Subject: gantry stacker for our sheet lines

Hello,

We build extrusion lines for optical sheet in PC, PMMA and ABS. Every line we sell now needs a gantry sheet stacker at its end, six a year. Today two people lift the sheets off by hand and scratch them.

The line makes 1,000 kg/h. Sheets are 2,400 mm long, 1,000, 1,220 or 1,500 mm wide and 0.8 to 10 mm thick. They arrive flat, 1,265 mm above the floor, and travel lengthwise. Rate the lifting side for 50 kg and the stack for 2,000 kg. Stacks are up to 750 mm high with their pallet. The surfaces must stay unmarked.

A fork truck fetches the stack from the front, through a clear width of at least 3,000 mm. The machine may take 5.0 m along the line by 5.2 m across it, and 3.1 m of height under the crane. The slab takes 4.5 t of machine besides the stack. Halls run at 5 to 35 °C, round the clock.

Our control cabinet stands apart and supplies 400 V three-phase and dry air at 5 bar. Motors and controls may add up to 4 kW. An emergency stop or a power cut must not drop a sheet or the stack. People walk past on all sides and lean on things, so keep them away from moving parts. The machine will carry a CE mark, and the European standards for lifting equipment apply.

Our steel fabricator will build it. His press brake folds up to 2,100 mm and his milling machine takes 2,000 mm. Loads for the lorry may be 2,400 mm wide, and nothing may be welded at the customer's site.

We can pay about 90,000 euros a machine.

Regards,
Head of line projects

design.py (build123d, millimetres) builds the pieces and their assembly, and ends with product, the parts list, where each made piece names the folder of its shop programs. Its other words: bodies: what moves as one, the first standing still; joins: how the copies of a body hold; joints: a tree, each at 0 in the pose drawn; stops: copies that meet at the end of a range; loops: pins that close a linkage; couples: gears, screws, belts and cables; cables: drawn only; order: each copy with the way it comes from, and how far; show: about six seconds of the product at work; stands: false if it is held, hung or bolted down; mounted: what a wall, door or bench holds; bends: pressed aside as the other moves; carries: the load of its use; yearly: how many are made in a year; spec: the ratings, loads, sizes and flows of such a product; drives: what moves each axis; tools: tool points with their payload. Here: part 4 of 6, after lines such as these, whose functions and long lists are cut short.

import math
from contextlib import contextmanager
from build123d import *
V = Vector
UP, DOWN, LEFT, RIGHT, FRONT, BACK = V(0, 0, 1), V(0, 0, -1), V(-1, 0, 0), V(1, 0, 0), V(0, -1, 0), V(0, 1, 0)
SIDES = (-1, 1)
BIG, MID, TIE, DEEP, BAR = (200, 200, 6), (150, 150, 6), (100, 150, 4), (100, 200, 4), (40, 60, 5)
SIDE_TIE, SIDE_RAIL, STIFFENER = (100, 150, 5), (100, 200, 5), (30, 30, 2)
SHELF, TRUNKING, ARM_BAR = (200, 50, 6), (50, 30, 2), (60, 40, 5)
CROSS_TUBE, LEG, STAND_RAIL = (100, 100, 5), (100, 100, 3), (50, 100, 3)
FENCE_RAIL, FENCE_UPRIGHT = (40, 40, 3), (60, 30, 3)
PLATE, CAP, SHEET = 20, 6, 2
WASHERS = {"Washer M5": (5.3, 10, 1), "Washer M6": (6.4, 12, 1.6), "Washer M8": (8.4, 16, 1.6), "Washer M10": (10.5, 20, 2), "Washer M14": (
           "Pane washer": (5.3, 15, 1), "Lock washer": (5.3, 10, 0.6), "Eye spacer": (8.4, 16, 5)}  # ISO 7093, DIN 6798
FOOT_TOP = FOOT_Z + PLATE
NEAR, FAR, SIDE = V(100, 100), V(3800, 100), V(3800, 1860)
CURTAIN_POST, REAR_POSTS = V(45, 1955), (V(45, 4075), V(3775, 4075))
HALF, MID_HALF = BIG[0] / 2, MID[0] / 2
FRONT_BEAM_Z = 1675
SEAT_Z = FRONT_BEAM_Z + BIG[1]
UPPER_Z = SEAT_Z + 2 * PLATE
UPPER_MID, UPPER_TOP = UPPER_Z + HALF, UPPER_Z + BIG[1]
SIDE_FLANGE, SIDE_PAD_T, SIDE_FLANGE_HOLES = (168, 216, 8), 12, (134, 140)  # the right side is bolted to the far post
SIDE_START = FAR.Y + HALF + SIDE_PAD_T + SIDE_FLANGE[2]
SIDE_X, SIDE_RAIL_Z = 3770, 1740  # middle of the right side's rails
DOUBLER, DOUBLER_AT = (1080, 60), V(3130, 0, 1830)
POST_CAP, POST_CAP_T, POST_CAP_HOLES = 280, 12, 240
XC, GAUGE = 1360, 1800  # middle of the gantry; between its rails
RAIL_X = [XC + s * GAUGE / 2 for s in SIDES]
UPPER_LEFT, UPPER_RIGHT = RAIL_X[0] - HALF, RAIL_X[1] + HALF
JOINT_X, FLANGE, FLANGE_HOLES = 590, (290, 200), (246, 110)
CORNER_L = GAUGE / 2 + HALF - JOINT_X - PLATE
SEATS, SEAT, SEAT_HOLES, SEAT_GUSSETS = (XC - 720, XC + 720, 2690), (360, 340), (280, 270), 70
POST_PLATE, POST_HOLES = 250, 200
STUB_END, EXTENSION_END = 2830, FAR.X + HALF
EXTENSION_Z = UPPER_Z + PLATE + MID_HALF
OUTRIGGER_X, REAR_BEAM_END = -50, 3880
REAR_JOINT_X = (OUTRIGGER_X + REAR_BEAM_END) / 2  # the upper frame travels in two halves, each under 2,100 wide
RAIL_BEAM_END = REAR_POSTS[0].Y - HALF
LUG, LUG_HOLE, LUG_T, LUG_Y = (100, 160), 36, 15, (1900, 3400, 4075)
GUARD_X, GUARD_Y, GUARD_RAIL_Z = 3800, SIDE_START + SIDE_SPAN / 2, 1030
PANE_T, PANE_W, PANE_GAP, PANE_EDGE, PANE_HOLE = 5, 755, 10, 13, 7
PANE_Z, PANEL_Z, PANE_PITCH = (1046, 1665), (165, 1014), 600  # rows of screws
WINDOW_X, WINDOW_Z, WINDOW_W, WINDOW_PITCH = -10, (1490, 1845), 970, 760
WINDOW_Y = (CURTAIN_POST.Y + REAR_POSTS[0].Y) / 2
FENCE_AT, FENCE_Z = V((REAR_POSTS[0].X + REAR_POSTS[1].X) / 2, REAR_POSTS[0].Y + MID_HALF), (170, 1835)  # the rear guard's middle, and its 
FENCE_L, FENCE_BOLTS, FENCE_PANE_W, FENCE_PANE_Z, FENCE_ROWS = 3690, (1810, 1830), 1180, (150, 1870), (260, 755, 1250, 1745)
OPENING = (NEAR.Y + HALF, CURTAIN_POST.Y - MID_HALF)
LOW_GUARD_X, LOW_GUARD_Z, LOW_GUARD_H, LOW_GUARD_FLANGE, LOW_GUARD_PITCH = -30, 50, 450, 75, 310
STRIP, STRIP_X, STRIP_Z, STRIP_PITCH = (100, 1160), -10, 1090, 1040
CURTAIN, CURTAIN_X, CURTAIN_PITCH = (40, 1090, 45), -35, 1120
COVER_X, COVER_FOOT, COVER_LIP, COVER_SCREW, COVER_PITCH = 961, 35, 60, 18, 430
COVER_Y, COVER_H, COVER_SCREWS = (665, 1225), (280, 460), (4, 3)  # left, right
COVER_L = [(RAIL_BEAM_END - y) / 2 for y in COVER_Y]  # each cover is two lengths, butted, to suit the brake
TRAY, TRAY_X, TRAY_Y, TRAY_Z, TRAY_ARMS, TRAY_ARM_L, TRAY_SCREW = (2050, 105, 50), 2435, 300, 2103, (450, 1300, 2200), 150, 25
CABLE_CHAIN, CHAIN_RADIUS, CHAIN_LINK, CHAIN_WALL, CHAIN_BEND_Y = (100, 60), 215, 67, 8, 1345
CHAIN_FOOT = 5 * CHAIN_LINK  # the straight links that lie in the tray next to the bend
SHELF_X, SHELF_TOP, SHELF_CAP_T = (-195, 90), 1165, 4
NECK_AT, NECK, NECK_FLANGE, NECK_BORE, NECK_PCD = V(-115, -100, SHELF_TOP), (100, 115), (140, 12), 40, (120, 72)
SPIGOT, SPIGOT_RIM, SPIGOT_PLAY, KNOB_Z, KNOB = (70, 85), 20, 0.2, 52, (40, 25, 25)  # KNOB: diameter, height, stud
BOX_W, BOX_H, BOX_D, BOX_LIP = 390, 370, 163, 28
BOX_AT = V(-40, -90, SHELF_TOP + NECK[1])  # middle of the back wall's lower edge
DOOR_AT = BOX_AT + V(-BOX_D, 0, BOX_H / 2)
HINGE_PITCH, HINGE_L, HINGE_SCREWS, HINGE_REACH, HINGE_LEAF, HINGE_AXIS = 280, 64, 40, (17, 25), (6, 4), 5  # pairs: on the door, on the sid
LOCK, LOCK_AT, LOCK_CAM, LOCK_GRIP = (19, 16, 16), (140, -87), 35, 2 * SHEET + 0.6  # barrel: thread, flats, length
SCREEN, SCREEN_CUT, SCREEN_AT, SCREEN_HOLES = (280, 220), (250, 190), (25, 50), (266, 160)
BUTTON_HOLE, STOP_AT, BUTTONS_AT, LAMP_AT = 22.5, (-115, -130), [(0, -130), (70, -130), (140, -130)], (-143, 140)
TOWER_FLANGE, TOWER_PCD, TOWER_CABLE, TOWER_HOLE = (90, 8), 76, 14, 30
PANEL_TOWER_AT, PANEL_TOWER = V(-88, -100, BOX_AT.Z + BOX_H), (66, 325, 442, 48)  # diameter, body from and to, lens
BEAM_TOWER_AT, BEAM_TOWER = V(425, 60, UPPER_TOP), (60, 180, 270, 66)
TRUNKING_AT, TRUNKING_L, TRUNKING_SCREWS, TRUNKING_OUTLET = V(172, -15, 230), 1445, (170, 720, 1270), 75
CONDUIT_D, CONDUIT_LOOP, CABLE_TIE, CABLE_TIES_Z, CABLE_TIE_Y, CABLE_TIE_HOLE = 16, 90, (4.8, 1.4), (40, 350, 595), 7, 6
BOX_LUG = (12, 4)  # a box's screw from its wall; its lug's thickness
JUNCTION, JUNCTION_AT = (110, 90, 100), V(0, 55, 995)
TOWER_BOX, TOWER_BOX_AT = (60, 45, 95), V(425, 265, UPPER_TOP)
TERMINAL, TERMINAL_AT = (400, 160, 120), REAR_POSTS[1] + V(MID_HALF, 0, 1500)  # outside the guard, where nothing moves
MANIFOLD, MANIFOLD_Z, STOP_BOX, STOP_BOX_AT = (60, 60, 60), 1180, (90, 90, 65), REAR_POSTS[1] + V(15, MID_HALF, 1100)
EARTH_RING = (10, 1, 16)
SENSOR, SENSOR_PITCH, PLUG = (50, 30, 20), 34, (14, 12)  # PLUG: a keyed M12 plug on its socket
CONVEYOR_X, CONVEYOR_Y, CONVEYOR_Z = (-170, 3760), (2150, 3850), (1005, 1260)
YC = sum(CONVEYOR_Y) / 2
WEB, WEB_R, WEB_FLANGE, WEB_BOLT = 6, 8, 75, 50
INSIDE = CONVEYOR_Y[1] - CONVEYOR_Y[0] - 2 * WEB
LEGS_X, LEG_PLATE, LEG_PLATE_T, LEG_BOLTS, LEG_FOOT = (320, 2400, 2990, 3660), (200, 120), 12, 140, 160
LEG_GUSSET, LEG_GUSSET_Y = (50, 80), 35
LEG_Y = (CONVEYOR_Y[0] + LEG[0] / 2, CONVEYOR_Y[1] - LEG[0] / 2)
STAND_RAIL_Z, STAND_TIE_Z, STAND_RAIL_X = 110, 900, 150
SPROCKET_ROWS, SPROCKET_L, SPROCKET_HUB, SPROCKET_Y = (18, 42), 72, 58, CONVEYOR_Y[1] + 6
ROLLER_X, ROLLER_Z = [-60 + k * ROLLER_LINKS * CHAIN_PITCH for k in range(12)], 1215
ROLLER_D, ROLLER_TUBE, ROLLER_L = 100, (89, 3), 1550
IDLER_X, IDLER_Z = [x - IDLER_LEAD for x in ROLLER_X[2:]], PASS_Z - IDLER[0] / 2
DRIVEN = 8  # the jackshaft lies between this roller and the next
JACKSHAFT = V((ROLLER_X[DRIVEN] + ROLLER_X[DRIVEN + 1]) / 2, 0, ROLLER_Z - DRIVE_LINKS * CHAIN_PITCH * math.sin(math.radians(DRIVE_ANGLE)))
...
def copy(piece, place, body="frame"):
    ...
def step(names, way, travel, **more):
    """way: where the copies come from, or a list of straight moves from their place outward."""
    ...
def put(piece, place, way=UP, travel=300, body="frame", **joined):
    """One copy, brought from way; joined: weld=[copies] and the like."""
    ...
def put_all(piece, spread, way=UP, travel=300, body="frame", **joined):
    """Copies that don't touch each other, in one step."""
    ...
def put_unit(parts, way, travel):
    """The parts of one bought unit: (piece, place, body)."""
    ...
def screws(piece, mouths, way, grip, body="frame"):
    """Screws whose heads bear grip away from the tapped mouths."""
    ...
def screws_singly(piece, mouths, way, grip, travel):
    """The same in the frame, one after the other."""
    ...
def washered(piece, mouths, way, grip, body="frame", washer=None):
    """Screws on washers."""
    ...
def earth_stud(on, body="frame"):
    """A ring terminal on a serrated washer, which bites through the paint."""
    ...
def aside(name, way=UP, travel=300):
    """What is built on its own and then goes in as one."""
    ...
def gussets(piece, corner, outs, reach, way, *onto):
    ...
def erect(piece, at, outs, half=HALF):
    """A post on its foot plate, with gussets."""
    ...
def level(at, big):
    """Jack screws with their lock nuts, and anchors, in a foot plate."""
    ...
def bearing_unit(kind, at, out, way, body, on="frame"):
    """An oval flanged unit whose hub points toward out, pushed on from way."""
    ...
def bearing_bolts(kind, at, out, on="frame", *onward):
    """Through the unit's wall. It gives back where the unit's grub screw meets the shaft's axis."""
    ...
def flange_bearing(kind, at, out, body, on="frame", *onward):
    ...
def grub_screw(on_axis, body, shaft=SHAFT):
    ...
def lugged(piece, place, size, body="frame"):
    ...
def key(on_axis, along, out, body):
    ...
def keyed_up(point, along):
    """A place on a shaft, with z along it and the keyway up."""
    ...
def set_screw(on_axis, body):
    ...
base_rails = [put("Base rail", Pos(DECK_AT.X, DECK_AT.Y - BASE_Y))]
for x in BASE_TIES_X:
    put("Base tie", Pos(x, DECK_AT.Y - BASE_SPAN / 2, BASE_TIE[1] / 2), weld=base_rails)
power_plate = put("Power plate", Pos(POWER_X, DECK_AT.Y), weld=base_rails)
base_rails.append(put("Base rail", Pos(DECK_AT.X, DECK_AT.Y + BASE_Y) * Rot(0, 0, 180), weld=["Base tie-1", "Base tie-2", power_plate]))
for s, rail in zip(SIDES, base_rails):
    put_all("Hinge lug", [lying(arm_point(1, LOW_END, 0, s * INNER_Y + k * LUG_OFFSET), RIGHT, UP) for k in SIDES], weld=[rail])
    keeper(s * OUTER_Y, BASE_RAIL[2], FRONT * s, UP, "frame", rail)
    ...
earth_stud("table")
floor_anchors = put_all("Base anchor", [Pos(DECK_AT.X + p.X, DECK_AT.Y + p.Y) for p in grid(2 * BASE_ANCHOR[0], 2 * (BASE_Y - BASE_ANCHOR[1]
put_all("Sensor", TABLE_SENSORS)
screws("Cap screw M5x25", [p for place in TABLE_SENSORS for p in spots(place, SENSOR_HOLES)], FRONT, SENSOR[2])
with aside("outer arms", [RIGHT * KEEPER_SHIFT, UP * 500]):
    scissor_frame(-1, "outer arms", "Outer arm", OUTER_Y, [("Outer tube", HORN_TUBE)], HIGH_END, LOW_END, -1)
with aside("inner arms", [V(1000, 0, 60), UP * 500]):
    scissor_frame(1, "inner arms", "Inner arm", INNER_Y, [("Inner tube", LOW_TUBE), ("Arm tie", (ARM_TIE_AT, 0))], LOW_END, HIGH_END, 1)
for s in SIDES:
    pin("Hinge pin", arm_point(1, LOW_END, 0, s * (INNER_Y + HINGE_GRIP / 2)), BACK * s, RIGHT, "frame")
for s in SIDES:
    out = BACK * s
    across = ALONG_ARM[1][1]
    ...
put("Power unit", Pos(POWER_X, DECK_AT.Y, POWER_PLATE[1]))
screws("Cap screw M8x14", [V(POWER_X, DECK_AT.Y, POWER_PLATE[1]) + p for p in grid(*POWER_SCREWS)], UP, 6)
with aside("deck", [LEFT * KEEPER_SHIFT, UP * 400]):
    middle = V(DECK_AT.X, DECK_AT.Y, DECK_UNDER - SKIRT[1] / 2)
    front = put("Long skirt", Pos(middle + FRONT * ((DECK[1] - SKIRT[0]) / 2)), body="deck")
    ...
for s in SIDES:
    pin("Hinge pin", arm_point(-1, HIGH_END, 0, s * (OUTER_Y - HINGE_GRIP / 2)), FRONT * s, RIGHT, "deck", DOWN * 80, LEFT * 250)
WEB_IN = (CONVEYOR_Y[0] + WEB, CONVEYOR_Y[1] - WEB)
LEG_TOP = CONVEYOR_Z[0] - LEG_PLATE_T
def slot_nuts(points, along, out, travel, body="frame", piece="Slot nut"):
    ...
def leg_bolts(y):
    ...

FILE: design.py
with aside("conveyor", BACK, 600):
    feet = put_all("Leg foot", [Pos(x, y) for y in LEG_Y for x in LEGS_X])
    legs = [put("Leg", Pos(x, y, LEG_PLATE_T), weld=[foot]) for foot, (y, x) in zip(feet, [(y, x) for y in LEG_Y for x in LEGS_X])]
    for k, x in enumerate(LEGS_X):
        put("Stand tie", Pos(x, LEG_Y[0] + LEG[1] / 2, STAND_TIE_Z), weld=legs[k::len(LEGS_X)])
    for s, y, row in zip(SIDES, LEG_Y, (legs[:len(LEGS_X)], legs[len(LEGS_X):])):
        put("Stand rail", Pos(STAND_RAIL_X, y + s * (LEG[1] + STAND_RAIL[0]) / 2, STAND_RAIL_Z), BACK * s, 100, weld=row)
        for x, leg in zip(LEGS_X, row):
            gussets("Leg gusset", V(x, y + s * LEG_GUSSET_Y, LEG_TOP), (LEFT, RIGHT), LEG[0] / 2, DOWN, leg, put("Leg plate", Pos(x, y, LEG_TOP), weld=[leg]))
    put("Front side", Pos(CONVEYOR_X[0], CONVEYOR_Y[0], CONVEYOR_Z[0]))
    leg_bolts(LEG_Y[0])
    pad_mouths = [STOP_BAR + V(PROFILE / 2, YC + y, 0) for y in STOP_PAD_SCREWS]
    sensor_mouths = [spots(place, SENSOR_HOLES) for place in SHEET_SENSORS]
    clamps = [V(x, PUSHER_Y - y, PUSHER_FOOT_Z) for x in PUSHER_X for y in PUSHER_CLAMPS]
    put("Stop bar", lying(STOP_BAR + V(0, WEB_IN[0], -PROFILE / 2), BACK, LEFT), BACK, 100)
    put_all("Pusher bar", [lying((x, WEB_IN[0], PUSHER_BAR_Z), BACK, LEFT) for x in BARS_X], BACK, 100)
    screws("Button screw M8x25", [(x, WEB_IN[0], z) for x, z in BAR_ENDS], FRONT, WEB)
    slot_nuts(pad_mouths, BACK, RIGHT, INSIDE)
    slot_nuts(clamps, BACK, UP, 350)
    slot_nuts(sensor_mouths[1] + sensor_mouths[2], BACK, RIGHT, INSIDE, piece="Small slot nut")
    put("Stop pad", lying((STOP_BAR.X + PROFILE / 2, YC, STOP_PAD_Z), BACK, UP))
    washered("Cap screw M8x25", pad_mouths, RIGHT, STOP_PAD[2])
    put_all("Sheet sensor", SHEET_SENSORS)
    screws("Cap screw M5x30", [p for pair in sensor_mouths for p in pair], RIGHT, SENSOR[2])
    with aside("rear side", BACK, 200):
        put("Rear side", Pos(CONVEYOR_X[0], CONVEYOR_Y[1], CONVEYOR_Z[0]))
        lugged("Pusher valve", PUSHER_VALVE_PLACE, VALVE)
        earth_stud("conveyor")
        seat = JACKSHAFT + BACK * WEB_IN[1]
        put_unit([("Gearmotor case", lying(seat, RIGHT, UP), "frame"), ("Gearmotor output", keyed_up(seat, FRONT), "jackshaft")], FRONT, 200)
        screws("Button screw M8x20", [seat + V(p.X, 0, p.Y) for p in ring(GEARMOTOR_PCD)], BACK, WEB)
    leg_bolts(LEG_Y[1])
    screws("Button screw M8x25", [(x, WEB_IN[1], z) for x, z in BAR_ENDS], BACK, WEB)
    for k, x in enumerate(ROLLER_X, 1):  # each is lowered between the sides with its bearings on it; the first one's front bearing is outside
        roller, start = f"roller {k}", V(x, YC - ROLLER_L / 2, ROLLER_Z)
        seats = [(V(x, y, ROLLER_Z), FRONT * s) for s, y in zip(SIDES, WEB_IN) if k > 1 or s > 0]
        with aside(roller, UP, 200):
            tube = put("Roller tube", keyed_up(start, BACK), body=roller)
            put("End journal" if k == 1 else "Idle journal", keyed_up(start, FRONT), FRONT, 40, roller, weld=[tube])
            put("Drive journal", keyed_up(start + BACK * ROLLER_L, BACK), BACK, 40, roller, weld=[tube])
            put("Roller cover", keyed_up(start + BACK * 10, BACK), FRONT, ROLLER_L + 150, roller, glue=[tube])
            for at, out in seats:
                bearing_unit("Flange", at, out, -out, roller)
        for at, out in seats:
            grub_screw(bearing_bolts("Flange", at, out), roller)
    grub_screw(flange_bearing("Flange", (ROLLER_X[0], CONVEYOR_Y[0], ROLLER_Z), FRONT, "roller 1"), "roller 1")
    for k, x in enumerate(IDLER_X, 1):
        place = facing((x, YC, IDLER_Z), BACK)
        put_unit([("Idler axle", place, "frame"), ("Idler roller", place, f"idler {k}")], UP, 100)
    for s, y in zip(SIDES, WEB_IN):
        screws("Button screw M8x20", [(x, y, IDLER_Z) for x in IDLER_X], BACK * s, WEB)
    put_all("Pusher bracket", [Pos(x, PUSHER_Y - PUSHER_BRACKET[1] / 2, PUSHER_FOOT_Z) for x in PUSHER_X])
    screws("Cap screw M8x20", clamps, UP, PUSHER_BRACKET[2])
    for k, x in enumerate(PUSHER_X, 1):
        face, seat = V(x, PUSHER_Y, PUSHER_Z), V(x, PUSHER_PAD_Y, PUSHER_Z + PUSHER_PLATE[2] / 2)
        put_unit([("Pusher cylinder", Pos(face), "frame"), ("Pusher rod", Pos(face), f"pusher {k}")], UP, 150)
        screws("Cap screw M6x55", [face + p for p in PUSHER_HOLES], UP, PUSHER[2] / 2 - PUSHER_SINK)
        put("Pusher pad", Pos(seat), UP, 50, f"pusher {k}")
        washered("Cap screw M8x50", [seat], UP, PUSHER_PAD[1], f"pusher {k}")
    with aside("jackshaft", FRONT, 1800):
        put("Jackshaft", keyed_up(JACKSHAFT + BACK * JACKSHAFT_Y[0], BACK), body="jackshaft")
        key(JACKSHAFT + BACK * (JACKSHAFT_Y[0] + JACKSHAFT_KEYS[0]), BACK, UP, "jackshaft")
    grub_screw(flange_bearing("Flange", JACKSHAFT + BACK * CONVEYOR_Y[0], FRONT, "jackshaft", "frame", BACK * 50, DOWN * 400), "jackshaft")
    WHEELS = [(f"roller {k}", V(x, 0, ROLLER_Z)) for k, x in enumerate(ROLLER_X, 1)]
    WHEELS.insert(DRIVEN + 1, ("jackshaft", JACKSHAFT))
    sprockets, chains = [], []
    for body, axis in WHEELS:
        key(axis + BACK * (JACKSHAFT_Y[1] - SPROCKET_KEY), BACK, UP, body)
        sprockets.append(put("Sprocket", keyed_up(axis + BACK * SPROCKET_Y, BACK), BACK, 80, body))
        set_screw(axis + BACK * (JACKSHAFT_Y[1] - SET_SCREW_END), body)
    for k, ((_, a), (_, b)) in enumerate(zip(WHEELS, WHEELS[1:])):
        start, way = (a, b - a) if a.Z >= b.Z else (b, a - b)
        way = way.normalized()
        chains.append(copy("Roller chain" if a.Z == b.Z else "Drive chain", lying(start + BACK * (SPROCKET_Y + SPROCKET_ROWS[k % 2]), way, (UP - way * way.Z).normalized())))
        benches[-1].append({"put": chains[-1:], "in_place": "opened"})
    for s, x in zip(SIDES, CHAIN_GUARDS):
        with aside("left chain guard" if s < 0 else "right chain guard", BACK, 100):
            end = V(x + CHAIN_GUARD_L * (s > 0), CONVEYOR_Y[1] + GUARD_END[0] / 2, CHAIN_GUARD_Z[2] - GUARD_END[1] / 2)
            put("Guard end", lying(end, BACK * s, UP), RIGHT * s, 50, weld=[put("Chain guard", Pos(x, CONVEYOR_Y[1]))])
    screws("Button screw M6x8", [(x, CONVEYOR_Y[1], CHAIN_GUARD_SCREW_Z) for x in CHAIN_GUARD_SCREWS], BACK, SHEET)
    put_all("Guide bracket", [Pos(x - GUIDE_BRACKET_W / 2, CONVEYOR_Y[0], GUIDE_BRACKET_Z[0]) for x in GUIDE_BRACKETS], FRONT, 120)
    screws("Button screw M6x16", [(x, CONVEYOR_Y[0], z) for x in GUIDE_BRACKETS for z in GUIDE_BRACKET_Z[1:]], FRONT, BRACKET_T)
    with aside("guide", UP, 100):
        put("Guide rail", lying((GUIDE_X[0], GUIDE_Y, GUIDE_Z[0]), UP, RIGHT))
        put_all("Guide arm", [Pos(x, GUIDE_Y, GUIDE_Z[1]) for x in GUIDE_BRACKETS], UP, 50)
        screws("Cap screw M6x20", [(x + s * GUIDE_SCREWS / 2, GUIDE_Y - GUIDE_T / 2, GUIDE_Z[1]) for x in GUIDE_BRACKETS for s in SIDES], UP, GUIDE_ARM[2])
    washered("Cap screw M8x16", [(x, GUIDE_CLAMP_Y, GUIDE_Z[1]) for x in GUIDE_BRACKETS], UP, GUIDE_ARM[2])
floor_anchors += [put("Leg anchor", Pos(x + s * (LEG_FOOT / 2 - 3), y), [UP * 40, FRONT * (s * 200)]) for y, s in zip(LEG_Y, SIDES) for x in LEGS_X]

# The portal: the frames are welded and painted in the shop, and only bolted on site
POST_CAP_Z = UPPER_Z + PLATE - 2 * POST_CAP_T
SIDE_JOINTS = [V(x, FAR.Y + HALF + SIDE_PAD_T, z) for x, z in ((SIDE_X, FOOT_TOP + SIDE_FLANGE[1] / 2), (GUARD_X, GUARD_RAIL_Z), (SIDE_X, SIDE_RAIL_Z))]
with aside("front frame", FRONT, 400):
    near = erect("Near post", NEAR, (FRONT, LEFT, BACK))
    far = erect("Far post", FAR, (FRONT, RIGHT))
    put("Front tie", Pos(NEAR.X + HALF, TIE[0] / 2, FOOT_TOP + TIE[1] / 2), weld=[near, far])
    beam = put("Front beam", Pos(CAP, NEAR.Y, FRONT_BEAM_Z + HALF), weld=[near, far])
    put("Beam cap", lying((CAP, NEAR.Y, FRONT_BEAM_Z + HALF), FRONT, UP), LEFT, 50, weld=[beam])
    put("Doubler", lying(DOUBLER_AT, RIGHT, UP), FRONT, 50, weld=[beam])
    for k, x in enumerate(SEATS):
        seat = put("Seat", Pos(x, NEAR.Y, SEAT_Z), weld=[beam])
        for s in SIDES * (k < 2):
            gussets("Gusset", V(x + s * SEAT_GUSSETS, NEAR.Y, SEAT_Z), [FRONT], HALF, DOWN, beam, seat)
    put("Post cap", Pos(FAR + UP * POST_CAP_Z), weld=[far])
    put_all("Side pad", [lying(at, RIGHT, UP) for at in SIDE_JOINTS], BACK, 50, weld=[far])
    shelf_at = V(SHELF_X[0], -SHELF[0] / 2, SHELF_TOP - SHELF[1] / 2)
    shelf = put("Shelf", Pos(shelf_at), FRONT, 100, weld=[near])
    put("Shelf cap", lying(shelf_at, FRONT, UP), LEFT, 50, weld=[shelf])
    put("Shelf cap", lying((SHELF_X[1], shelf_at.Y, shelf_at.Z), BACK, UP), FRONT, 220, weld=[shelf])
with aside("right frame", RIGHT, 500):
    side = erect("Far post", SIDE, (RIGHT,))
    put("Post cap", Pos(SIDE + UP * POST_CAP_Z), weld=[side])
    side_tie = put("Side tie", Pos(SIDE_X, SIDE_START, FOOT_TOP + TIE[1] / 2), weld=[side])
    lower = put("Lower upright", Pos(GUARD_X, GUARD_Y, FOOT_TOP + TIE[1]), weld=[side_tie])
    guard_rail = put("Guard rail", Pos(GUARD_X, SIDE_START, GUARD_RAIL_Z), LEFT, 200, weld=[side, lower])
    upper = put("Upper upright", Pos(GUARD_X, GUARD_Y, GUARD_RAIL_Z + BAR[1] / 2), weld=[guard_rail])
    side_rail = put("Side rail", Pos(SIDE_X, SIDE_START, SIDE_RAIL_Z), LEFT, 200, weld=[side, upper])
    for at, rail in zip(SIDE_JOINTS, (side_tie, guard_rail, side_rail)):
        put("Side flange", lying(at, LEFT, UP), FRONT, 50, weld=[rail])
for s in SIDES:
    seats = [at + V(p.X, SIDE_FLANGE[2], p.Y) for at in SIDE_JOINTS for p in grid(*SIDE_FLANGE_HOLES) if p.X * s > 0]
    for piece, rise in (("Washer M10", 0), ("Bolt M10x20", WASHERS["Washer M10"][2])):
        put_all(piece, [facing(p + BACK * rise, BACK) for p in seats], [BACK * 100, RIGHT * (s * 400)])
with aside("left frame", LEFT, 600):
    posts = [erect("Curtain post", CURTAIN_POST, (RIGHT,), MID_HALF), erect("Rear post", REAR_POSTS[0], (RIGHT, BACK), MID_HALF)]
    start = CURTAIN_POST.Y + MID_HALF
    put("Bay tie", Pos(CURTAIN_POST.X - MID_HALF + TIE[0] / 2, start, FOOT_TOP + TIE[1] / 2), weld=posts)
    bars = put_all("Window bar", [Pos(WINDOW_X, start, z) for z in WINDOW_Z], LEFT, 100, weld=posts)
    put("Window upright", Pos(WINDOW_X, WINDOW_Y, WINDOW_Z[0] + BAR[1] / 2), LEFT, 100, weld=bars)
    plates = [put("Post plate", Pos(at + UP * SEAT_Z), weld=[post]) for at, post in zip((CURTAIN_POST, REAR_POSTS[0]), posts)]
    gussets("Gusset", CURTAIN_POST + V(0, 10, SEAT_Z), [FRONT], MID_HALF + 10, DOWN, posts[0], plates[0])
with aside("rear post", BACK, 400):
    put("Post plate", Pos(REAR_POSTS[1] + UP * SEAT_Z), weld=[erect("Terminal post", REAR_POSTS[1], (LEFT, RIGHT, BACK), MID_HALF)])
for at in (NEAR, FAR, SIDE, CURTAIN_POST, *REAR_POSTS):
    floor_anchors += level(at, at in (NEAR, FAR, SIDE))

BUFFER_Y = (YC + SADDLE_Y[0] + TRAVERSE[0] - BUFFER[1], YC + SADDLE_Y[1] + TRAVERSE[1] + BUFFER[1])


def beam_cap(x, y, out, onto):
    return put("Beam cap", lying((x, y, UPPER_MID), BACK * out.X, UP), out, 50, weld=[onto])


def seat_pad(x, shift, onto):
    gussets("Gusset", V(x + shift, NEAR.Y, UPPER_Z), [FRONT], HALF, UP, onto, put("Seat pad", Pos(x, NEAR.Y, SEAT_Z + PLATE), DOWN, 50, weld=[onto]))


def post_pad(at, onto):
    put("Post pad", Pos(at + UP * (SEAT_Z + PLATE)), DOWN, 50, weld=[onto])


def upper_half(k, hand, rear_x, corner_x, flange):
    """A rail beam between its front corner and its half of the rear beam."""
    s = SIDES[k]
    rear = put("Rear beam", Pos(rear_x, REAR_POSTS[k].Y, UPPER_MID))
    beam = put(f"{hand} rail beam", Pos(RAIL_X[k], NEAR.Y + HALF, UPPER_MID), weld=[rear])
    corner = put(f"{hand} corner", Pos(corner_x, NEAR.Y, UPPER_MID), weld=[beam])
    put("Corner flange", lying((XC + s * JOINT_X, NEAR.Y, UPPER_MID), BACK * s, UP), LEFT * s, 50, weld=[corner])
    put(flange, lying((REAR_JOINT_X, REAR_POSTS[k].Y, UPPER_MID), BACK * s, UP), LEFT * s, 50, weld=[rear])
    seat_pad(SEATS[k], s * SEAT_GUSSETS, corner)
    post_pad(REAR_POSTS[k], rear)
    put_all("Buffer stop", [lying((RAIL_X[k], y, UPPER_TOP + BUFFER_STOP[1] / 2), LEFT * n, UP) for n, y in zip(SIDES, BUFFER_Y)], weld=[beam])
    return rear, beam, corner


with aside("left upper frame", UP, 400):
    rear_beam, rail_beam, corner = upper_half(0, "Left", OUTRIGGER_X, UPPER_LEFT + CAP, "Corner flange")
    outrigger = put("Outrigger", Pos(OUTRIGGER_X, CURTAIN_POST.Y, UPPER_MID), weld=[rail_beam])
    side_beam = put("Side beam", Pos(CURTAIN_POST.X - MID_HALF + DEEP[0] / 2, CURTAIN_POST.Y + HALF, UPPER_MID), weld=[outrigger, rear_beam])
    beam_cap(UPPER_LEFT + CAP, NEAR.Y, LEFT, corner)
    caps = [beam_cap(OUTRIGGER_X, at.Y, LEFT, onto) for at, onto in ((CURTAIN_POST, outrigger), (REAR_POSTS[0], rear_beam))]
    for y, x, onto in zip(LUG_Y, (OUTRIGGER_X - CAP, CURTAIN_POST.X - MID_HALF, OUTRIGGER_X - CAP), (caps[0], side_beam, caps[1])):
        put("Lifting lug", lying((x, y, UPPER_TOP - 10), LEFT, UP), LEFT, 50, weld=[onto])
    post_pad(CURTAIN_POST, outrigger)
with aside("right upper frame", UP, 400):
    rear_beam, rail_beam, corner = upper_half(1, "Right", REAR_JOINT_X + PLATE, UPPER_RIGHT - CORNER_L, "Joint flange")
    beam_cap(REAR_BEAM_END, REAR_POSTS[1].Y, RIGHT, rear_beam)
    stub = put("Extension stub", Pos(UPPER_RIGHT, NEAR.Y, UPPER_MID), weld=[corner])
    seat_pad(SEATS[2], 0, stub)
    for piece, start, post, onto in (("Extension beam", V(STUB_END, MID_HALF), FAR, beam_cap(STUB_END - CAP, NEAR.Y, RIGHT, stub)), ("Extension tie", V(UPPER_RIGHT, SIDE.Y), SIDE, rail_beam)):
        beam = put(piece, Pos(start + UP * EXTENSION_Z), weld=[onto])
        put("Extension cap", lying((EXTENSION_END - CAP, start.Y, EXTENSION_Z), BACK, UP), RIGHT, 50, weld=[beam])
        put("Extension pad", Pos(post + UP * (POST_CAP_Z + POST_CAP_T)), DOWN, 50, weld=[beam])
    put_all("Tray arm", [Pos(UPPER_RIGHT, y, TRAY_Z - ARM_BAR[1] / 2) for y in TRAY_ARMS], RIGHT, 50, weld=[rail_beam])
screws("Bolt M12x35", [(REAR_JOINT_X, REAR_POSTS[0].Y + p.X, UPPER_MID + p.Y) for p in grid(*FLANGE_HOLES)], RIGHT, PLATE)
screws("Bolt M12x25", [at + p + UP * (POST_CAP_Z + POST_CAP_T) for at in (FAR, SIDE) for p in grid(POST_CAP_HOLES, POST_CAP_HOLES)], UP, POST_CAP_T)
washered("Bolt M16x40", [V(x, NEAR.Y, SEAT_Z + PLATE) + p for x in SEATS for p in grid(*SEAT_HOLES)], DOWN, PLATE)
washered("Bolt M16x40", [at + UP * (SEAT_Z + PLATE) + p for at in (CURTAIN_POST, *REAR_POSTS) for p in grid(POST_HOLES, POST_HOLES)], DOWN, PLATE)
with aside("middle beam", UP, 300):
    middle_beam = put("Middle beam", Pos(XC - JOINT_X + PLATE, NEAR.Y, UPPER_MID))
    for s in SIDES:
        put("Joint flange", lying((XC + s * (JOINT_X - PLATE), NEAR.Y, UPPER_MID), BACK * s, UP), RIGHT * s, 50, weld=[middle_beam])
for s in SIDES:
    screws("Bolt M12x35", [(XC + s * JOINT_X, NEAR.Y + p.X, UPPER_MID + p.Y) for p in grid(*FLANGE_HOLES)], LEFT * s, PLATE)

# Rails and carriage
RAIL_Z = UPPER_TOP + RAIL_SEAT
for s, x, mouths in zip(SIDES, RAIL_X, PAD_MOUTHS):
    put_all("Pad shim", [Pos(x, start + y, UPPER_TOP) for start in RAIL_PADS_Y for y in PAD_SCREW_Y], UP, 50)
    for start in RAIL_PADS_Y:
        put("Rail pad", lying((x, start + RAIL_PAD_L * (s < 0), UPPER_TOP + PAD_SHIM[2]), RIGHT * s, BACK * s), UP, 150)
    for k, screw, grip in zip(SIDES, ("Cap screw M6x30", "Cap screw M6x25"), (RAIL_SEAT + RAIL_SHOULDER, RAIL_SEAT)):
        washered(screw, [p for p in mouths if (p.X - x) * s * k > 0], UP, grip)
    _, *blocks = put_unit([("Rail", Pos(x, RAIL_Y, RAIL_Z), "frame")] + [("Rail block", Pos(x, YC + k * BLOCK_Y, RAIL_Z), "carriage") for k in SIDES], UP, 100)
    covered = [y for y in RAIL_SCREW_Y if abs(abs(RAIL_Y + y - YC) - BLOCK_Y) < BLOCK[1] / 2 + 6]
    screws("Cap screw M6x25", [(x, RAIL_Y + y, RAIL_Z) for y in RAIL_SCREW_Y if y not in covered], UP, RAIL[1] - RAIL_SINK)
    step([copy("Cap screw M6x25", Pos(x, RAIL_Y + y, RAIL_Z + RAIL[1] - RAIL_SINK)) for y in covered], UP, 60, aside={block: list(FRONT * 120) for block in blocks})
    put("Rack", Pos(RACK_AT + RIGHT * (XC + s * RACK_X)), UP, 100)
    screws("Cap screw M8x30", [RACK_AT + V(XC + s * RACK_X, y) for y in RACK_SCREWS], UP, RACK - RACK_SINK)
    for k, y in zip(SIDES, BUFFER_Y):
        put("Buffer", facing((x, y, BUFFER_Z), FRONT * k), FRONT * k, 20)
put_all("Sensor", TRAVERSE_SENSORS)
screws("Cap screw M5x25", [p for place in TRAVERSE_SENSORS for p in spots(place, SENSOR_HOLES)], RIGHT, SENSOR[2])

with aside("carriage", UP, 300):
    tubes = [put(piece, Pos(XC - CROSS_TUBE_L / 2, YC + s * CROSS_TUBE_Y, CARRIAGE_Z + CROSS_TUBE[1] / 2), body="carriage") for s, piece in zip(SIDES, ("Front cross tube", "Rear cross tube"))]
    put_all("Saddle", [Pos(x, YC + sum(SADDLE_Y) / 2, SADDLE_Z) for x in RAIL_X], DOWN, 50, "carriage", weld=tubes)
    put_all("Guide plate", [station * Pos(0, 0, CARRIAGE_TOP) for station in STATIONS], UP, 50, "carriage", weld=tubes)
    put_all("Hoist plate", [station * Pos(0, 0, CARRIAGE_Z - HOIST_PLATE_T) for station in STATIONS], DOWN, 50, "carriage", weld=tubes)
    put("Reducer mount", lying(CROSS_SHAFT_AT + RIGHT * (REDUCER[0] / 2), BACK, UP), BACK, 50, "carriage", weld=tubes[1:])
    put("Sensor flag", lying((FLAG_X, YC - CROSS_TUBE_Y, CARRIAGE_Z - FLAG[1] / 2), BACK, UP), DOWN, 50, "carriage", weld=tubes[:1])
    mast = put("Chain mast", Pos(MAST_X, YC - CROSS_TUBE_Y, CARRIAGE_TOP), UP, 50, "carriage", weld=tubes[:1])
    put("Chain arm", Pos(CHAIN_ARM_X, YC - CROSS_TUBE_Y, CARRIAGE_TOP + MAST_H + BAR[1] / 2), UP, 50, "carriage", weld=[mast])
    for out, z in ((UP, HOIST_TOP), (DOWN, CARRIAGE_Z - HOIST_PLATE_T)):
        seats = [p + UP * z for station in STATIONS for p in spots(station, ROD_SPOTS)]
        put_all("Ball bush", [facing(p, out) for p in seats], out, 70, "carriage")
        screws("Cap screw M6x16", [p + q for p in seats for q in ring(BUSH_PCD)], out, 4, "carriage")
    CYLINDERS = [p + UP * CARRIAGE_Z for station in STATIONS for p in spots(station, [(CYLINDER_X, 0)])]
    for at in CYLINDERS:
        put_unit([("Hoist cylinder", Pos(at), "carriage"), ("Hoist piston", Pos(at), "cup frame")], UP, 200)
        screws("Cap screw M8x30", [at + p for p in grid(CYLINDER_SCREWS, CYLINDER_SCREWS)], DOWN, HOIST_PLATE_T, "carriage")
screws("Cap screw M8x25", [V(x, YC + s * BLOCK_Y, SADDLE_Z) + p for x in RAIL_X for s in SIDES for p in grid(*BLOCK_HOLES)], UP, SADDLE_T, "carriage")


def pinion_on(middle, inward, body):
    """A keyed pinion with its hub toward inward."""
    key(middle + inward * PINION_KEY, RIGHT, UP, body)
    name = put("Pinion", keyed_up(middle - inward * (FACE / 2), inward), -inward, 150, body)
    set_screw(middle + inward * (PINION_L - FACE / 2 - SET_SCREW_END), body)
    return name


def pillow_block(at, out, collar, body):
    """It is pushed on from out, with its grub screw toward collar, and gives back its bolts' mouths."""
    put_unit([("Pillow block", lying(at, BACK * collar.X, UP), "carriage"), ("Pillow block ring", keyed_up(at, collar), body)], out, 120)
    grub_screw(at + collar * (UCP206["ring"] - RING_SHORT - GRUB_END), body)
    return [at + V(0, p.X, -UCP206["height"]) for p in unit_bolts(UCP206)]


put_all("Bearing shim", [lying((x, CROSS_SHAFT_AT.Y, CARRIAGE_Z), BACK, LEFT) for x in RAIL_X], UP, 50, "carriage")  # they set the pinions' backlash
with aside("traverse drive", UP, 200):
    put("Cross shaft", keyed_up(CROSS_SHAFT_AT + LEFT * (CROSS_SHAFT_L / 2), RIGHT), body="cross shaft")
    key(CROSS_SHAFT_AT, RIGHT, UP, "cross shaft")
    put_unit([("Reducer case", keyed_up(CROSS_SHAFT_AT, RIGHT), "carriage"), ("Reducer output", keyed_up(CROSS_SHAFT_AT, RIGHT), "cross shaft"),
              ("Reducer input", Pos(CROSS_SHAFT_AT), "servo rotor")], LEFT, CROSS_SHAFT_L / 2 + 80)
    drive_pinions = [pinion_on(CROSS_SHAFT_AT + RIGHT * (s * RACK_X), LEFT * s, "cross shaft") for s in SIDES]
    feet = [p for s in SIDES for p in pillow_block(CROSS_SHAFT_AT + RIGHT * (s * GAUGE / 2), RIGHT * s, RIGHT * s, "cross shaft")]
washered("Bolt M14x35", feet, UP, UCP206["foot"], "carriage")
for s in SIDES:
    place = lying((XC + s * HOOD_X, CROSS_SHAFT_AT.Y, CARRIAGE_Z), RIGHT * s, BACK * s)
    with aside("left hood" if s < 0 else "right hood", UP, 150):
        hood = put("Pinion hood", place, body="carriage")
        for out, at in zip((LEFT * s, RIGHT * s), spots(place, [(-SHEET / 2, 0), (HOOD[0] + SHEET / 2, 0)])):
            put("Hood cheek", lying(at, BACK, UP), out, 30, "carriage", weld=[hood])
    screws("Button screw M5x10", spots(place, [(HOOD_SCREW[0], k * HOOD_SCREW[1]) for k in SIDES]), UP, SHEET, "carriage")
screws("Cap screw M8x25", [CROSS_SHAFT_AT + V(REDUCER[0] / 2, p.X, p.Y) for p in grid(REDUCER_BOLTS + 8, REDUCER_BOLTS)], RIGHT, MOUNT_T, "carriage")
SERVO_AT = CROSS_SHAFT_AT + UP * REDUCER_NECK
put_unit([("Servo case", Pos(SERVO_AT), "carriage"), ("Servo rotor", Pos(SERVO_AT), "servo rotor")], UP, 60)
screws("Cap screw M6x20", [SERVO_AT + p for p in ring(SERVO_PCD)], UP, 8, "carriage")

# The hoist
LEVEL_AT = V(XC, YC, LEVEL_Z)
with aside("levelling shaft", UP, 200):
    put("Levelling shaft", keyed_up(LEVEL_AT + LEFT * (LEVEL_SHAFT_L / 2), RIGHT), body="levelling shaft")
    feet = [p for s in SIDES for p in pillow_block(LEVEL_AT + RIGHT * (s * (STATION - LEVEL_BEARING_X)), RIGHT * s, LEFT * s, "levelling shaft")]
    level_pinions = [pinion_on(LEVEL_AT + RIGHT * (s * STATION), LEFT * s, "levelling shaft") for s in SIDES]
washered("Bolt M14x35", feet, UP, UCP206["foot"], "carriage")
for at in CYLINDERS:
    put("Rod nut", Pos(at + DOWN * (CYLINDER_WH + FLOAT_NUT)), DOWN, 400, "cup frame")
    put("Floating joint", Pos(at.X, at.Y, ROD_Z + LINK_L), DOWN, 400, "cup frame")
    put("Lift link", Pos(at.X, at.Y, ROD_Z), DOWN, 250, "cup frame")
ROD_FEET = [V(XC + s * STATION, YC, ROD_Z) + p for s in SIDES for p in ROD_SPOTS]
RACK_FEET = [V(XC + s * STATION, YC + HOIST_RACK_Y, ROD_Z) for s in SIDES]
put_all("Guide rod", [Pos(p) for p in ROD_FEET], UP, 600, "cup frame")
put_all("Hoist rack", [lying(p + FRONT * (RACK / 2), LEFT, UP) for p in RACK_FEET], [FRONT * 8, UP * 700], body="cup frame")
put_all("Rod bridge", [Pos(XC + s * STATION, YC, ROD_Z + ROD_L) for s in SIDES], UP, 50, "cup frame")
screws("Cap screw M12x30", [p + UP * ROD_L for p in ROD_FEET + RACK_FEET], UP, BRIDGE[2], "cup frame")
put_all("Yoke", [station * Pos(0, 0, YOKE_Z) for station in STATIONS], DOWN, 50, "cup frame")
screws("Cap screw M12x35", ROD_FEET + RACK_FEET + [V(p.X, p.Y, ROD_Z) for p in CYLINDERS], DOWN, YOKE_T, "cup frame")
YOKE_MOUTHS = [p for station in STATIONS for p in spots(station, [(x, s * SPINE_Y, YOKE_Z) for x in YOKE_SCREWS for s in SIDES])]

CROSSBAR_X = [x - HOLDER_OFFSET for x in CUP_X]
CUPS = [V(x, YC + y, CROSSBAR_Z) for y in CUP_Y for x in CUP_X]
EJECTORS = [Pos(x, YC - SPINE_Y, YOKE_Z) for x in EJECTOR_X]
with aside("cup frame", DOWN, 200):
    crossings = [V(x, YC + s * SPINE_Y, SPINE_Z) for x in CROSSBAR_X for s in SIDES]
    clamps = [p + LEFT * HOLDER_OFFSET for p in CUPS]
    ejector_mouths = [p for place in EJECTORS for p in spots(place, lugs_of(EJECTOR))]
    put_all("Spine", [Pos(SPINE_X, YC + s * SPINE_Y, SPINE_Z + PROFILE) for s in SIDES], body="cup frame")
    slot_nuts(crossings, RIGHT, DOWN, SPINE_L, "cup frame")
    slot_nuts(YOKE_MOUTHS + ejector_mouths, RIGHT, UP, SPINE_L, "cup frame")
    put_all("Crossbar", [lying((x, YC - CROSSBAR_L / 2, CROSSBAR_Z + PROFILE / 2), BACK, LEFT) for x in CROSSBAR_X], DOWN, 50, "cup frame")
    slot_nuts(clamps, BACK, DOWN, CROSSBAR_L, "cup frame")
    washered("Cap screw M8x50", crossings, DOWN, PROFILE, "cup frame")
    put_all("Cup holder", [Pos(p) for p in clamps], DOWN, 50, "cup frame")
    screws("Cap screw M8x40", clamps, DOWN, HOLDER[2], "cup frame")
    put_all("Push-in fitting", [Pos(p) for p in CUPS], UP, 20, "cup frame")
    for p in CUPS:
        put_unit([(piece, Pos(p + DOWN * HOLDER[2]), "cup frame") for piece in ("Cup fitting", "Cup")], DOWN, 20)
    put_all("Ejector", EJECTORS, UP, 50, "cup frame")
    screws("Cap screw M8x14", ejector_mouths, UP, BOX_LUG[1], "cup frame")
for p in YOKE_MOUTHS:
    put("Cap screw M8x25", Pos(p + UP * YOKE_T), [UP * 30, BACK * ((p.Y - YC) / 2)], body="cup frame")

# Boxes, sensors, covers and guards
lugged("Junction box", JUNCTION_PLACE, JUNCTION)
lugged("Junction box", CARRIAGE_BOX_PLACE, JUNCTION, "carriage")
lugged("Hoist valve", VALVE_PLACE, VALVE, "carriage")
earth_stud("carriage", "carriage")
lugged("Tower box", TOWER_BOX_PLACE, TOWER_BOX)
lugged("Terminal box", TERMINAL_PLACE, TERMINAL)
for piece, at in zip(("Power inlet",) * 3 + ("Encoder socket", "Signal socket"), spots(TERMINAL_PLACE, SOCKET_MOUTHS)):
    put(piece, facing(at, BACK), BACK, 30)
lugged("Air manifold", MANIFOLD_PLACE, MANIFOLD)
put("Air coupling", facing(spots(MANIFOLD_PLACE, [COUPLING_MOUTH])[0], BACK), BACK, 30)
lugged("Stop box", STOP_BOX_PLACE, STOP_BOX)
put_unit([(piece, STOP_BOX_PLACE * Pos(0, 0, STOP_BOX[2]), "frame") for piece in ("Emergency stop", "Stop head")], BACK, 60)
earth_stud("portal")
put("Stack sensor", STACK_SENSOR, LEFT, 50)
screws("Cap screw M5x25", spots(STACK_SENSOR, SENSOR_HOLES), LEFT, SENSOR[2])
for k in range(2):
    put("Left cover", lying((XC - COVER_X, COVER_Y[0] + k * COVER_L[0], UPPER_TOP), BACK, LEFT), LEFT, 100)
    put("Right cover", lying((XC + COVER_X, RAIL_BEAM_END - k * COVER_L[1], UPPER_TOP), FRONT, RIGHT), RIGHT, 200)
screws("Bolt M6x10", COVER_MOUTHS[0] + COVER_MOUTHS[1], UP, SHEET)
put("Chain tray", lying((TRAY_X, TRAY_Y, TRAY_Z), BACK, LEFT), UP, 100)
screws("Button screw M5x8", [(TRAY_X + s * TRAY_SCREW, y, TRAY_Z) for y in TRAY_ARMS[:-1] for s in SIDES], UP, SHEET)
CHAIN_ENDS = [V(TRAY_X, TRAY_ARMS[-1], TRAY_Z + SHEET), V(TRAY_X, YC - CROSS_TUBE_Y, CARRIAGE_TOP + MAST_H + BAR[1])]
CHAIN_BEND = V(TRAY_X, CHAIN_BEND_Y, CHAIN_ENDS[0].Z + CABLE_CHAIN[1] / 2 + CHAIN_RADIUS)
for at, body in zip(CHAIN_ENDS, ("frame", "carriage")):
    put("Chain end", Pos(at), UP, 80, body)
    screws("Button screw M5x12", [at + RIGHT * (s * TRAY_SCREW) for s in SIDES], UP, CHAIN_WALL / 2, body)
put("Chain bend", Pos(CHAIN_BEND), UP, 100, "chain bend")
for piece, rows in (("Side pane", PANE_Z), ("Side panel", PANEL_Z)):
    put_all(piece, [lying((GUARD_X + BAR[0] / 2, y, sum(rows) / 2), BACK, UP) for y in PANE_Y], RIGHT, 150)
screws("Button screw M5x8", guard_mouths(*PANEL_Z), RIGHT, SHEET)
put_all("Window", [lying((WINDOW_X + BAR[0] / 2, y, sum(WINDOW_Z) / 2), BACK, UP) for y in WINDOWS_Y], RIGHT, 150)
washered("Button screw M5x12", guard_mouths(*PANE_Z) + window_mouths(*WINDOW_Z), RIGHT, PANE_T, washer="Pane washer")
FENCE_BACK = FENCE_AT + BACK * FENCE_RAIL[0]
with aside("rear guard", BACK, 200):
    rails = put_all("Fence rail", [Pos(FENCE_AT + V(-FENCE_L / 2, FENCE_RAIL[0] / 2, z)) for z in FENCE_Z])
    put_all("Fence upright", [Pos(FENCE_BACK + V((k - 1.5) * (FENCE_PANE_W + PANE_GAP), -FENCE_UPRIGHT[1] / 2, FENCE_Z[0] + FENCE_RAIL[1] / 2)) for k in range(4)], BACK, 100, weld=rails)
put_all("Cap screw M6x16", [facing(p + BACK * FENCE_RAIL[2], BACK) for p in FENCE_MOUTHS[0] + FENCE_MOUTHS[1]], BACK, 100)
put_all("Fence pane", [lying(FENCE_BACK + V(x, 0, sum(FENCE_PANE_Z) / 2), LEFT, UP) for x in FENCE_PANES_X], BACK, 150)
washered("Button screw M5x12", [FENCE_BACK + V(middle + x, 0, z) for middle in FENCE_PANES_X for x, z in FENCE_PANE_SCREWS], BACK, PANE_T, washer="Pane washer")
with aside("low guard", UP, 500):
    low_guard = put("Low guard", lying((LOW_GUARD_X, OPENING[0], LOW_GUARD_Z), UP, BACK))
    put_all("Guard stiffener", [Pos(LOW_GUARD_X + SHEET + STIFFENER[0] / 2, OPENING[0] + 2.5 * SHEET, LOW_GUARD_Z + z) for z in (STIFFENER[1], LOW_GUARD_H - STIFFENER[1])], RIGHT, 100, weld=[low_guard])
for y, out, guard, strip in zip(OPENING, (BACK, FRONT), LOW_GUARD_MOUTHS, STRIP_MOUTHS):
    screws_singly("Bolt M6x10", guard, out, SHEET, 100)
    put("Curtain strip", lying((STRIP_X, y, STRIP_Z), RIGHT, DOWN * out.Y), out, 50)
    screws("Button screw M6x12", strip, out, CAP)
    place = lying(V(CURTAIN_X, y, STRIP_Z) + out * CAP, RIGHT, DOWN * out.Y)
    put("Light curtain", place, out, 50)
    screws("Button screw M5x10", spots(place, [(0, s * CURTAIN_PITCH / 2) for s in SIDES]), out, BOX_LUG[1])
put("Trunking", Pos(TRUNKING_AT), FRONT, 50)
screws_singly("Button screw M5x8", TRUNKING_MOUTHS, FRONT, TRUNKING[2], 50)
for z in CABLE_TIES_Z:
    benches[-1].append({"put": [copy("Cable tie", Pos(TRUNKING_AT + UP * z))], "in_place": "tied"})
    joins.append([benches[-1][-1]["put"][0], "Trunking-1", "tie"])

# The operator panel and the signal towers
put("Cable gland", facing(NECK_AT + DOWN * SHELF[1], DOWN), DOWN, 20)
put("Panel neck", Pos(NECK_AT), UP, 50)
screws("Cap screw M6x20", [NECK_AT + p for p in ring(NECK_PCD[0])], UP, NECK_FLANGE[1])
put("Panel spigot", Pos(NECK_AT + UP * NECK_H), UP, 100)
for out in KNOB_WAYS:
    put("Star knob", facing(NECK_AT + out * (SPIGOT_D / 2) + UP * KNOB_Z, out), out, 30)
HINGES = [lying(DOOR_AT + V(-SHEET, -BOX_W / 2, s * HINGE_PITCH / 2), BACK, DOWN) for s in SIDES]
with aside("panel box", LEFT, 300):
    shell = put("Panel shell", lying(BOX_AT + UP * CAP, UP, BACK))
    put_all("Backing plate", [lying(hinge.position + V(SHEET + HINGE_REACH[1], SHEET), UP, RIGHT) for hinge in HINGES], BACK, 50, weld=[shell])
    put("Panel floor", Pos(BOX_MIDDLE), DOWN, 50, weld=[shell])
    put("Panel roof", Pos(BOX_MIDDLE + UP * (BOX_H - CAP)), UP, 50, weld=[shell])
screws("Cap screw M6x16", [NECK_AT + p + UP * NECK[1] for p in ring(NECK_PCD[1])], UP, CAP)
put("Cable gland", Pos(NECK_AT + UP * (NECK[1] + CAP)), UP, 20)
DOOR = lying(DOOR_AT + LEFT * SHEET, BACK, UP)  # its z axis points into the box
on_door = lambda at: lying(spots(DOOR, [at])[0], FRONT, UP)
LOCK_PLACE = on_door(LOCK_AT) * Rot(0, 0, 180)
put("Lock cam", LOCK_PLACE, [FRONT * 15, LEFT * 60], body="door lock")
with aside("panel door", LEFT, 100):
    put("Panel door", DOOR, body="door")
    joins.append([*put_unit([(piece, on_door(SCREEN_AT), "door") for piece in ("Touch screen", "Screen glass")], LEFT, 60), "glue"])
    screws("Button screw M5x8", spots(DOOR, [V(SCREEN_AT) + p for p in grid(*SCREEN_HOLES)]), RIGHT, SHEET, "door")
    put_unit([(piece, on_door(STOP_AT), "door") for piece in ("Emergency stop", "Stop head")], LEFT, 60)
    for piece, at in zip(("Red button", "Green button", "Black button", "Warning lamp"), (*BUTTONS_AT, LAMP_AT)):
        put(piece, on_door(at), LEFT, 60, "door")
    put_all("Button nut", [DOOR * Pos(*at, SHEET) for at in (STOP_AT, LAMP_AT, *BUTTONS_AT)], RIGHT, 60, "door")
    put("Lock barrel", LOCK_PLACE, LEFT, 30, "door")
    put("Lock nut", DOOR * Pos(*LOCK_AT, SHEET), RIGHT, 30, "door")
    for place in HINGES:
        put_unit([("Fixed leaf", place, "frame"), ("Door leaf", place, "door")], LEFT, 60)
    screws("Button screw M5x8", spots(DOOR, [(HINGE_REACH[0] - BOX_W / 2, z) for z in HINGE_ROWS]), RIGHT, SHEET, "door")
screws("Button screw M5x12", [DOOR_AT + V(HINGE_REACH[1], -BOX_W / 2, z) for z in HINGE_ROWS], FRONT, HINGE_LEAF[1])
for name, at, (_, _, top, lens) in (("Panel", PANEL_TOWER_AT, PANEL_TOWER), ("Beam", BEAM_TOWER_AT, BEAM_TOWER)):
    tiers = [(f"{name} {part}", Pos(at + UP * (top + k * lens)), "frame") for k, part in enumerate(("green lens", "amber lens", "red lens", "tower cap"))]
    put_unit([(f"{name} tower", Pos(at), "frame"), *tiers], UP, 50)
    screws("Button screw M5x16", [at + p for p in ring(TOWER_PCD, 3, 60)], UP, TOWER_FLANGE[1])


def cable(d, finish, body, *course):
    """It runs through corners, each bent to over three diameters. A body's name hands the corners after it to that body, and a number gives them another radius."""
    marks, radius = [], 3.3 * d
    for item in course:
        if isinstance(item, str):
            body = item
        elif isinstance(item, (int, float)):
            radius = item
        else:
            marks.append((body, V(item), radius))
    ways = [(b[1] - a[1]).normalized() for a, b in zip(marks, marks[1:])]
    through = [(*marks[0][:2], ways[0])]
    for (on, at, radius), before, after in zip(marks[1:], ways, ways[1:]):
        cut = radius * math.tan(math.radians(before.get_angle(after)) / 2)
        through += [(on, at - before * cut, before), (on, at + after * cut, after)]
    return {"d": d, "finish": finish, "through": [[on, list(at), list(way)] for on, at, way in through + [(*marks[-1][:2], ways[-1])]]}


# The electrics. The cabinet stands apart: its cables end at the terminal box's five keyed sockets, and its air line at the manifold under that box.
#   400 V three-phase, behind the main switch, a 16 A breaker, a type B residual-current device and two safety contactors:
#     power unit 2.2 kW, 4.9 A: contactor and overload relay, first inlet, 4 x 1.5 mm2, in the floor cable
#     gear motor 0.75 kW, 2.1 A: 0.75 kW inverter with safe torque off, second inlet, screened 4 x 1.5 mm2 and a pair for its thermal protector
#   230 V, 6 A breaker: 750 W servo drive with safe torque off and a 100 W braking resistor, 4.1 A rated and 12.3 A peak; third inlet and encoder socket,
#     from each of which a screened cable of its own runs unbroken through the cable chain to the motor
#   24 V DC from the cabinet's 10 A supply, at the signal socket, in three circuits fused at 4 A, under 5 A in all; field-bus terminals in the boxes are the PLC's inputs and outputs:
#     servo brake 0.4 A: relay output of the servo drive, a pair in the servo's power cable
#     hoist valve with the rod locks' valve, and three ejectors, 0.7 A: outputs in the carriage's box; the ejectors' leads run in the hoist loop
#     pusher valve 0.13 A and lowering valve 0.8 A: outputs in the terminal box, in the rear cables
#     nine sensors, reed switches, vacuum switches, the oil's pressure sensor and push buttons: inputs; touch panel 0.6 A on Ethernet; towers and buzzer 0.6 A: outputs
#     sheet sensors and the pushers' reed switches: the inputs of the pusher valve's sub-base; the panel's buttons, buzzer and tower: the touch panel's I/O module
#   The sheet sensors hold the next sheet at the infeed while the cups are down, ramp a sheet down to 50 mm/s over its last 650 before the stop, and report it there.
#   The table needs 77 bar to raise 2,000 kg from the bottom; its relief opens at 90, and the PLC ends the stack when the oil's pressure shows that load.
#     It is lowered through a pressure-compensated flow control, as fast as it rises whatever its load.
#   Stop circuit: both contacts of each emergency stop and both outputs of the light curtain go to a safety relay. It ramps the servo down, then takes the torque
#     off both drives and drops the contactors and the valves of hoist, pushers and table: brake and rod locks close, and check valves hold the cylinders and the rams.
#     The ejectors' supply valves are normally open and their air stays on, so the cups keep sucking through a stop or a power cut.
#   Portal, carriage, conveyor and table each have an earth stud; these, the motors and the steel box are bonded to the terminal box's earth bar.
#   Air at 5 to 6 bar comes from a filter, regulator and lockable dump valve at the cabinet; it goes from the manifold to the valves, and through no electric box.
#   Leads and hoses that share a way (hoist loop, rear and front cables) are drawn as one sleeved bundle, and all without their clips
BLACK, EARTH, CONDUIT, AIR, CLEAR_TUBE = "black rubber", "green-yellow plastic", "#77797b plastic", "#2a64b4 plastic", "#d5d8da plastic"
SERVO_POWER, ENCODER = "#d9731a plastic", "#2f8a4c plastic"
CHAIN_SLEEVE = CABLE_CHAIN[0] / 2 - CHAIN_WALL - 1  # two lie side by side: one round the servo's cables, one round 24 V and air
CHAIN_FIXED, CHAIN_MOVING = [at + UP * (CABLE_CHAIN[1] / 2) for at in CHAIN_ENDS]
CHAIN_LEADS = {SERVO_POWER: (10, 27), BLACK: (12, -9), ENCODER: (7, 9), AIR: (10, -27)}  # diameter, and place across the chain
TERMINAL_Y, TERMINAL_Z = TERMINAL_AT.Y - TERMINAL[1] / 2, [TERMINAL_AT.Z + s * TERMINAL[0] / 2 for s in SIDES]
MANIFOLD_Y = TERMINAL_AT.Y - MANIFOLD[1] / 2
HUB_AT = CARRIAGE_BOX_PLACE.position  # under the carriage's box
HOIST_LOOP_Y, HOIST_LOOP_X, HOIST_LOOP_TOP = 2590, EJECTOR_X[2] + 50, 2670
REAR_Y, BEAM_SIDE_X = 3940, UPPER_RIGHT + 9  # cables run beside the right rail beam, along the rear beam and down its right post
TOWER_BOX_X = [TOWER_BOX_AT.X + s * TOWER_BOX[1] / 2 for s in SIDES]
POWER_BOX = V(POWER_X + 130, DECK_AT.Y + 130, POWER_PLATE[1] + 105)
MOTOR_BOX = V(JACKSHAFT.X + 45, WEB_IN[1] - GEARMOTOR_NECK - 100, JACKSHAFT.Z - 225)
SCREEN_BACK = V(DOOR_AT.X - SHEET + 45, DOOR_AT.Y + SCREEN_AT[0], DOOR_AT.Z + SCREEN_AT[1])
SCREEN_SIDE = SCREEN_BACK + FRONT * (SCREEN_CUT[0] / 2 - 2)  # toward the hinges, where the cables cross to the door
DOOR_TURN, STOP_BACK = SCREEN_SIDE + V(-20, -52), DOOR_AT + V(48, *STOP_AT)
PANEL_WAY = [JUNCTION_AT + LEFT * JUNCTION[2], JUNCTION_AT + LEFT * 160, (NECK_AT.X, NECK_AT.Y, JUNCTION_AT.Z), (NECK_AT.X, NECK_AT.Y, 1380), (-80, -240, 1380), "door"]
RING_END = {on: spots(place, [(EARTH_RING[2], 0, 3.5)])[0] for on, place in EARTH_STUDS.items()}
CONDUIT_X, CONDUIT_START = TRUNKING_AT.X - (TRUNKING[0] + CONDUIT_D) / 2, TRUNKING_AT + V(TRUNKING[0] / 2, 0, TRUNKING_OUTLET)
LOOP_Z = CONDUIT_START.Z - CONDUIT_LOOP


def sensor_plug(place, beyond=0):
    return spots(place, [(0, -SENSOR[1] / 2 - PLUG[1] - beyond, SENSOR[2] / 2)])[0]


def from_the_terminals(k, z):
    """Down from the terminal box, and along the conveyor's rear side at a height."""
    x, y = TERMINAL_AT.X + 105 - 18 * k, TERMINAL_Y + 40
    return [(x, y, TERMINAL_Z[0]), (x, y, z), (x, REAR_Y - 15, z)]


def along_the_beams(k):
    """The k-th lead from the top, as far as the corner over the terminal box."""
    z = UPPER_TOP - 20 - 16 * k
    return [(BEAM_SIDE_X, 2600, z), (BEAM_SIDE_X, REAR_Y, z), (TERMINAL_AT.X + 105 - 16 * k, REAR_Y, z)]


def to_the_terminals(k):
    *run, (x, y, z) = along_the_beams(k)
    return [*run, (x, y, z), (x, y, TERMINAL_Z[1] - 60), (x, TERMINAL_Y, TERMINAL_Z[1] - 60)]


def hoist_loop(gap):
    x, z = HOIST_LOOP_X + gap, YOKE_Z + 35 - gap
    return [(HUB_AT.X - 20 - gap, HOIST_LOOP_Y, HOIST_LOOP_TOP + gap), (x, HOIST_LOOP_Y, HOIST_LOOP_TOP + gap), "cup frame", (x - 20, HOIST_LOOP_Y, z), (x - 20, YC - SPINE_Y - EJECTOR[1] / 2, z)]


def round_the_bend(shift):
    bend = [(V(0, 0, -CHAIN_RADIUS).rotate(Axis.X, -a), FRONT.rotate(Axis.X, -a)) for a in range(0, 181, 45)]
    bend = [(bend[0][0] + BACK * CHAIN_FOOT, FRONT), *bend, (bend[-1][0] + BACK * CHAIN_LINK, BACK)]
    return [["chain bend", list(CHAIN_BEND + at + RIGHT * shift), list(way)] for at, way in bend]


def chain_sleeve(shift):
    fixed, moving = [[on, list(at + RIGHT * shift), list(way)] for on, at, way in (("frame", CHAIN_FIXED, FRONT), ("carriage", CHAIN_MOVING, BACK))]
    return {"d": CHAIN_SLEEVE, "finish": BLACK, "through": [fixed, *round_the_bend(shift), moving]}


def through_the_chain(finish, to_the_supply, *to_the_load):
    """One unbroken lead from the rear post, through the cable chain and down its mast, to the carriage."""
    (d, shift), z = CHAIN_LEADS[finish], HUB_AT.Z + 50
    fixed = cable(d, finish, "frame", *reversed(to_the_supply), CHAIN_FIXED + V(shift, 200), CHAIN_FIXED + RIGHT * shift)
    moving = cable(d, finish, "carriage", CHAIN_MOVING + RIGHT * shift, (TRAY_X + shift, 2860 + shift, CHAIN_MOVING.Z), (2120, 2860 + shift, CHAIN_MOVING.Z), (2120, 2860 + shift, z),
                   (1900, HUB_AT.Y + shift, z), *to_the_load)
    return fixed | {"through": fixed["through"] + round_the_bend(shift) + moving["through"]}


cables = [
    # Earth wires
    cable(4, EARTH, "frame", RING_END["portal"], (RING_END["portal"].X, RING_END["portal"].Y, TERMINAL_Z[1])),
    cable(4, EARTH, "carriage", RING_END["carriage"], (HUB_AT.X + JUNCTION[0] / 2, RING_END["carriage"].Y, RING_END["carriage"].Z)),
    cable(4, EARTH, "frame", RING_END["conveyor"], RING_END["conveyor"] + RIGHT * 44, RING_END["conveyor"] + V(44, -140), MOTOR_BOX + V(145, 10, 58), MOTOR_BOX + V(45, 10, 58)),
    cable(4, EARTH, "frame", RING_END["table"], RING_END["table"] + FRONT * 30, POWER_BOX + V(-10, 100, -25), POWER_BOX + V(-10, 50, -25)),
    # Cable chain to the carriage, and on from there
    *[chain_sleeve(s * CHAIN_SLEEVE / 2) for s in SIDES],
    *[through_the_chain(finish, to_the_terminals(k), HUB_AT + V(170, shift, 50), HUB_AT + V(110, shift, 150), (XC, YC, SERVO_AT.Z + plug.Z), SERVO_AT + plug)
      for k, finish, plug in ((1, SERVO_POWER, V(0, -58, 125)), (2, ENCODER, V(0, -53, 172))) for _, shift in [CHAIN_LEADS[finish]]],
    through_the_chain(BLACK, to_the_terminals(3), HUB_AT + V(JUNCTION[0] / 2, CHAIN_LEADS[BLACK][1], 50)),
    through_the_chain(AIR, [*along_the_beams(5), *[(TERMINAL_AT.X + 25, y, MANIFOLD_Z + 12) for y in (REAR_Y, MANIFOLD_Y)]],
                      *[HUB_AT + V(x, CHAIN_LEADS[AIR][1], z) for x, z in ((140, 50), (80, 115))], *[(VALVE_X + 45, HUB_AT.Y - 10, HUB_AT.Z + z) for z in (115, VALVE[2])]),
    cable(8, BLACK, "carriage", HUB_AT + V(-30, 0, JUNCTION[2]), HUB_AT + V(-30, 0, 140), (VALVE_X, HUB_AT.Y, HUB_AT.Z + 140), (VALVE_X, HUB_AT.Y, HUB_AT.Z + VALVE[2] + PLUG[1])),
    cable(12, BLACK, "carriage", HUB_AT + V(0, -63, 35), (HUB_AT.X, HOIST_LOOP_Y, HUB_AT.Z + 35), 75, *hoist_loop(0)),
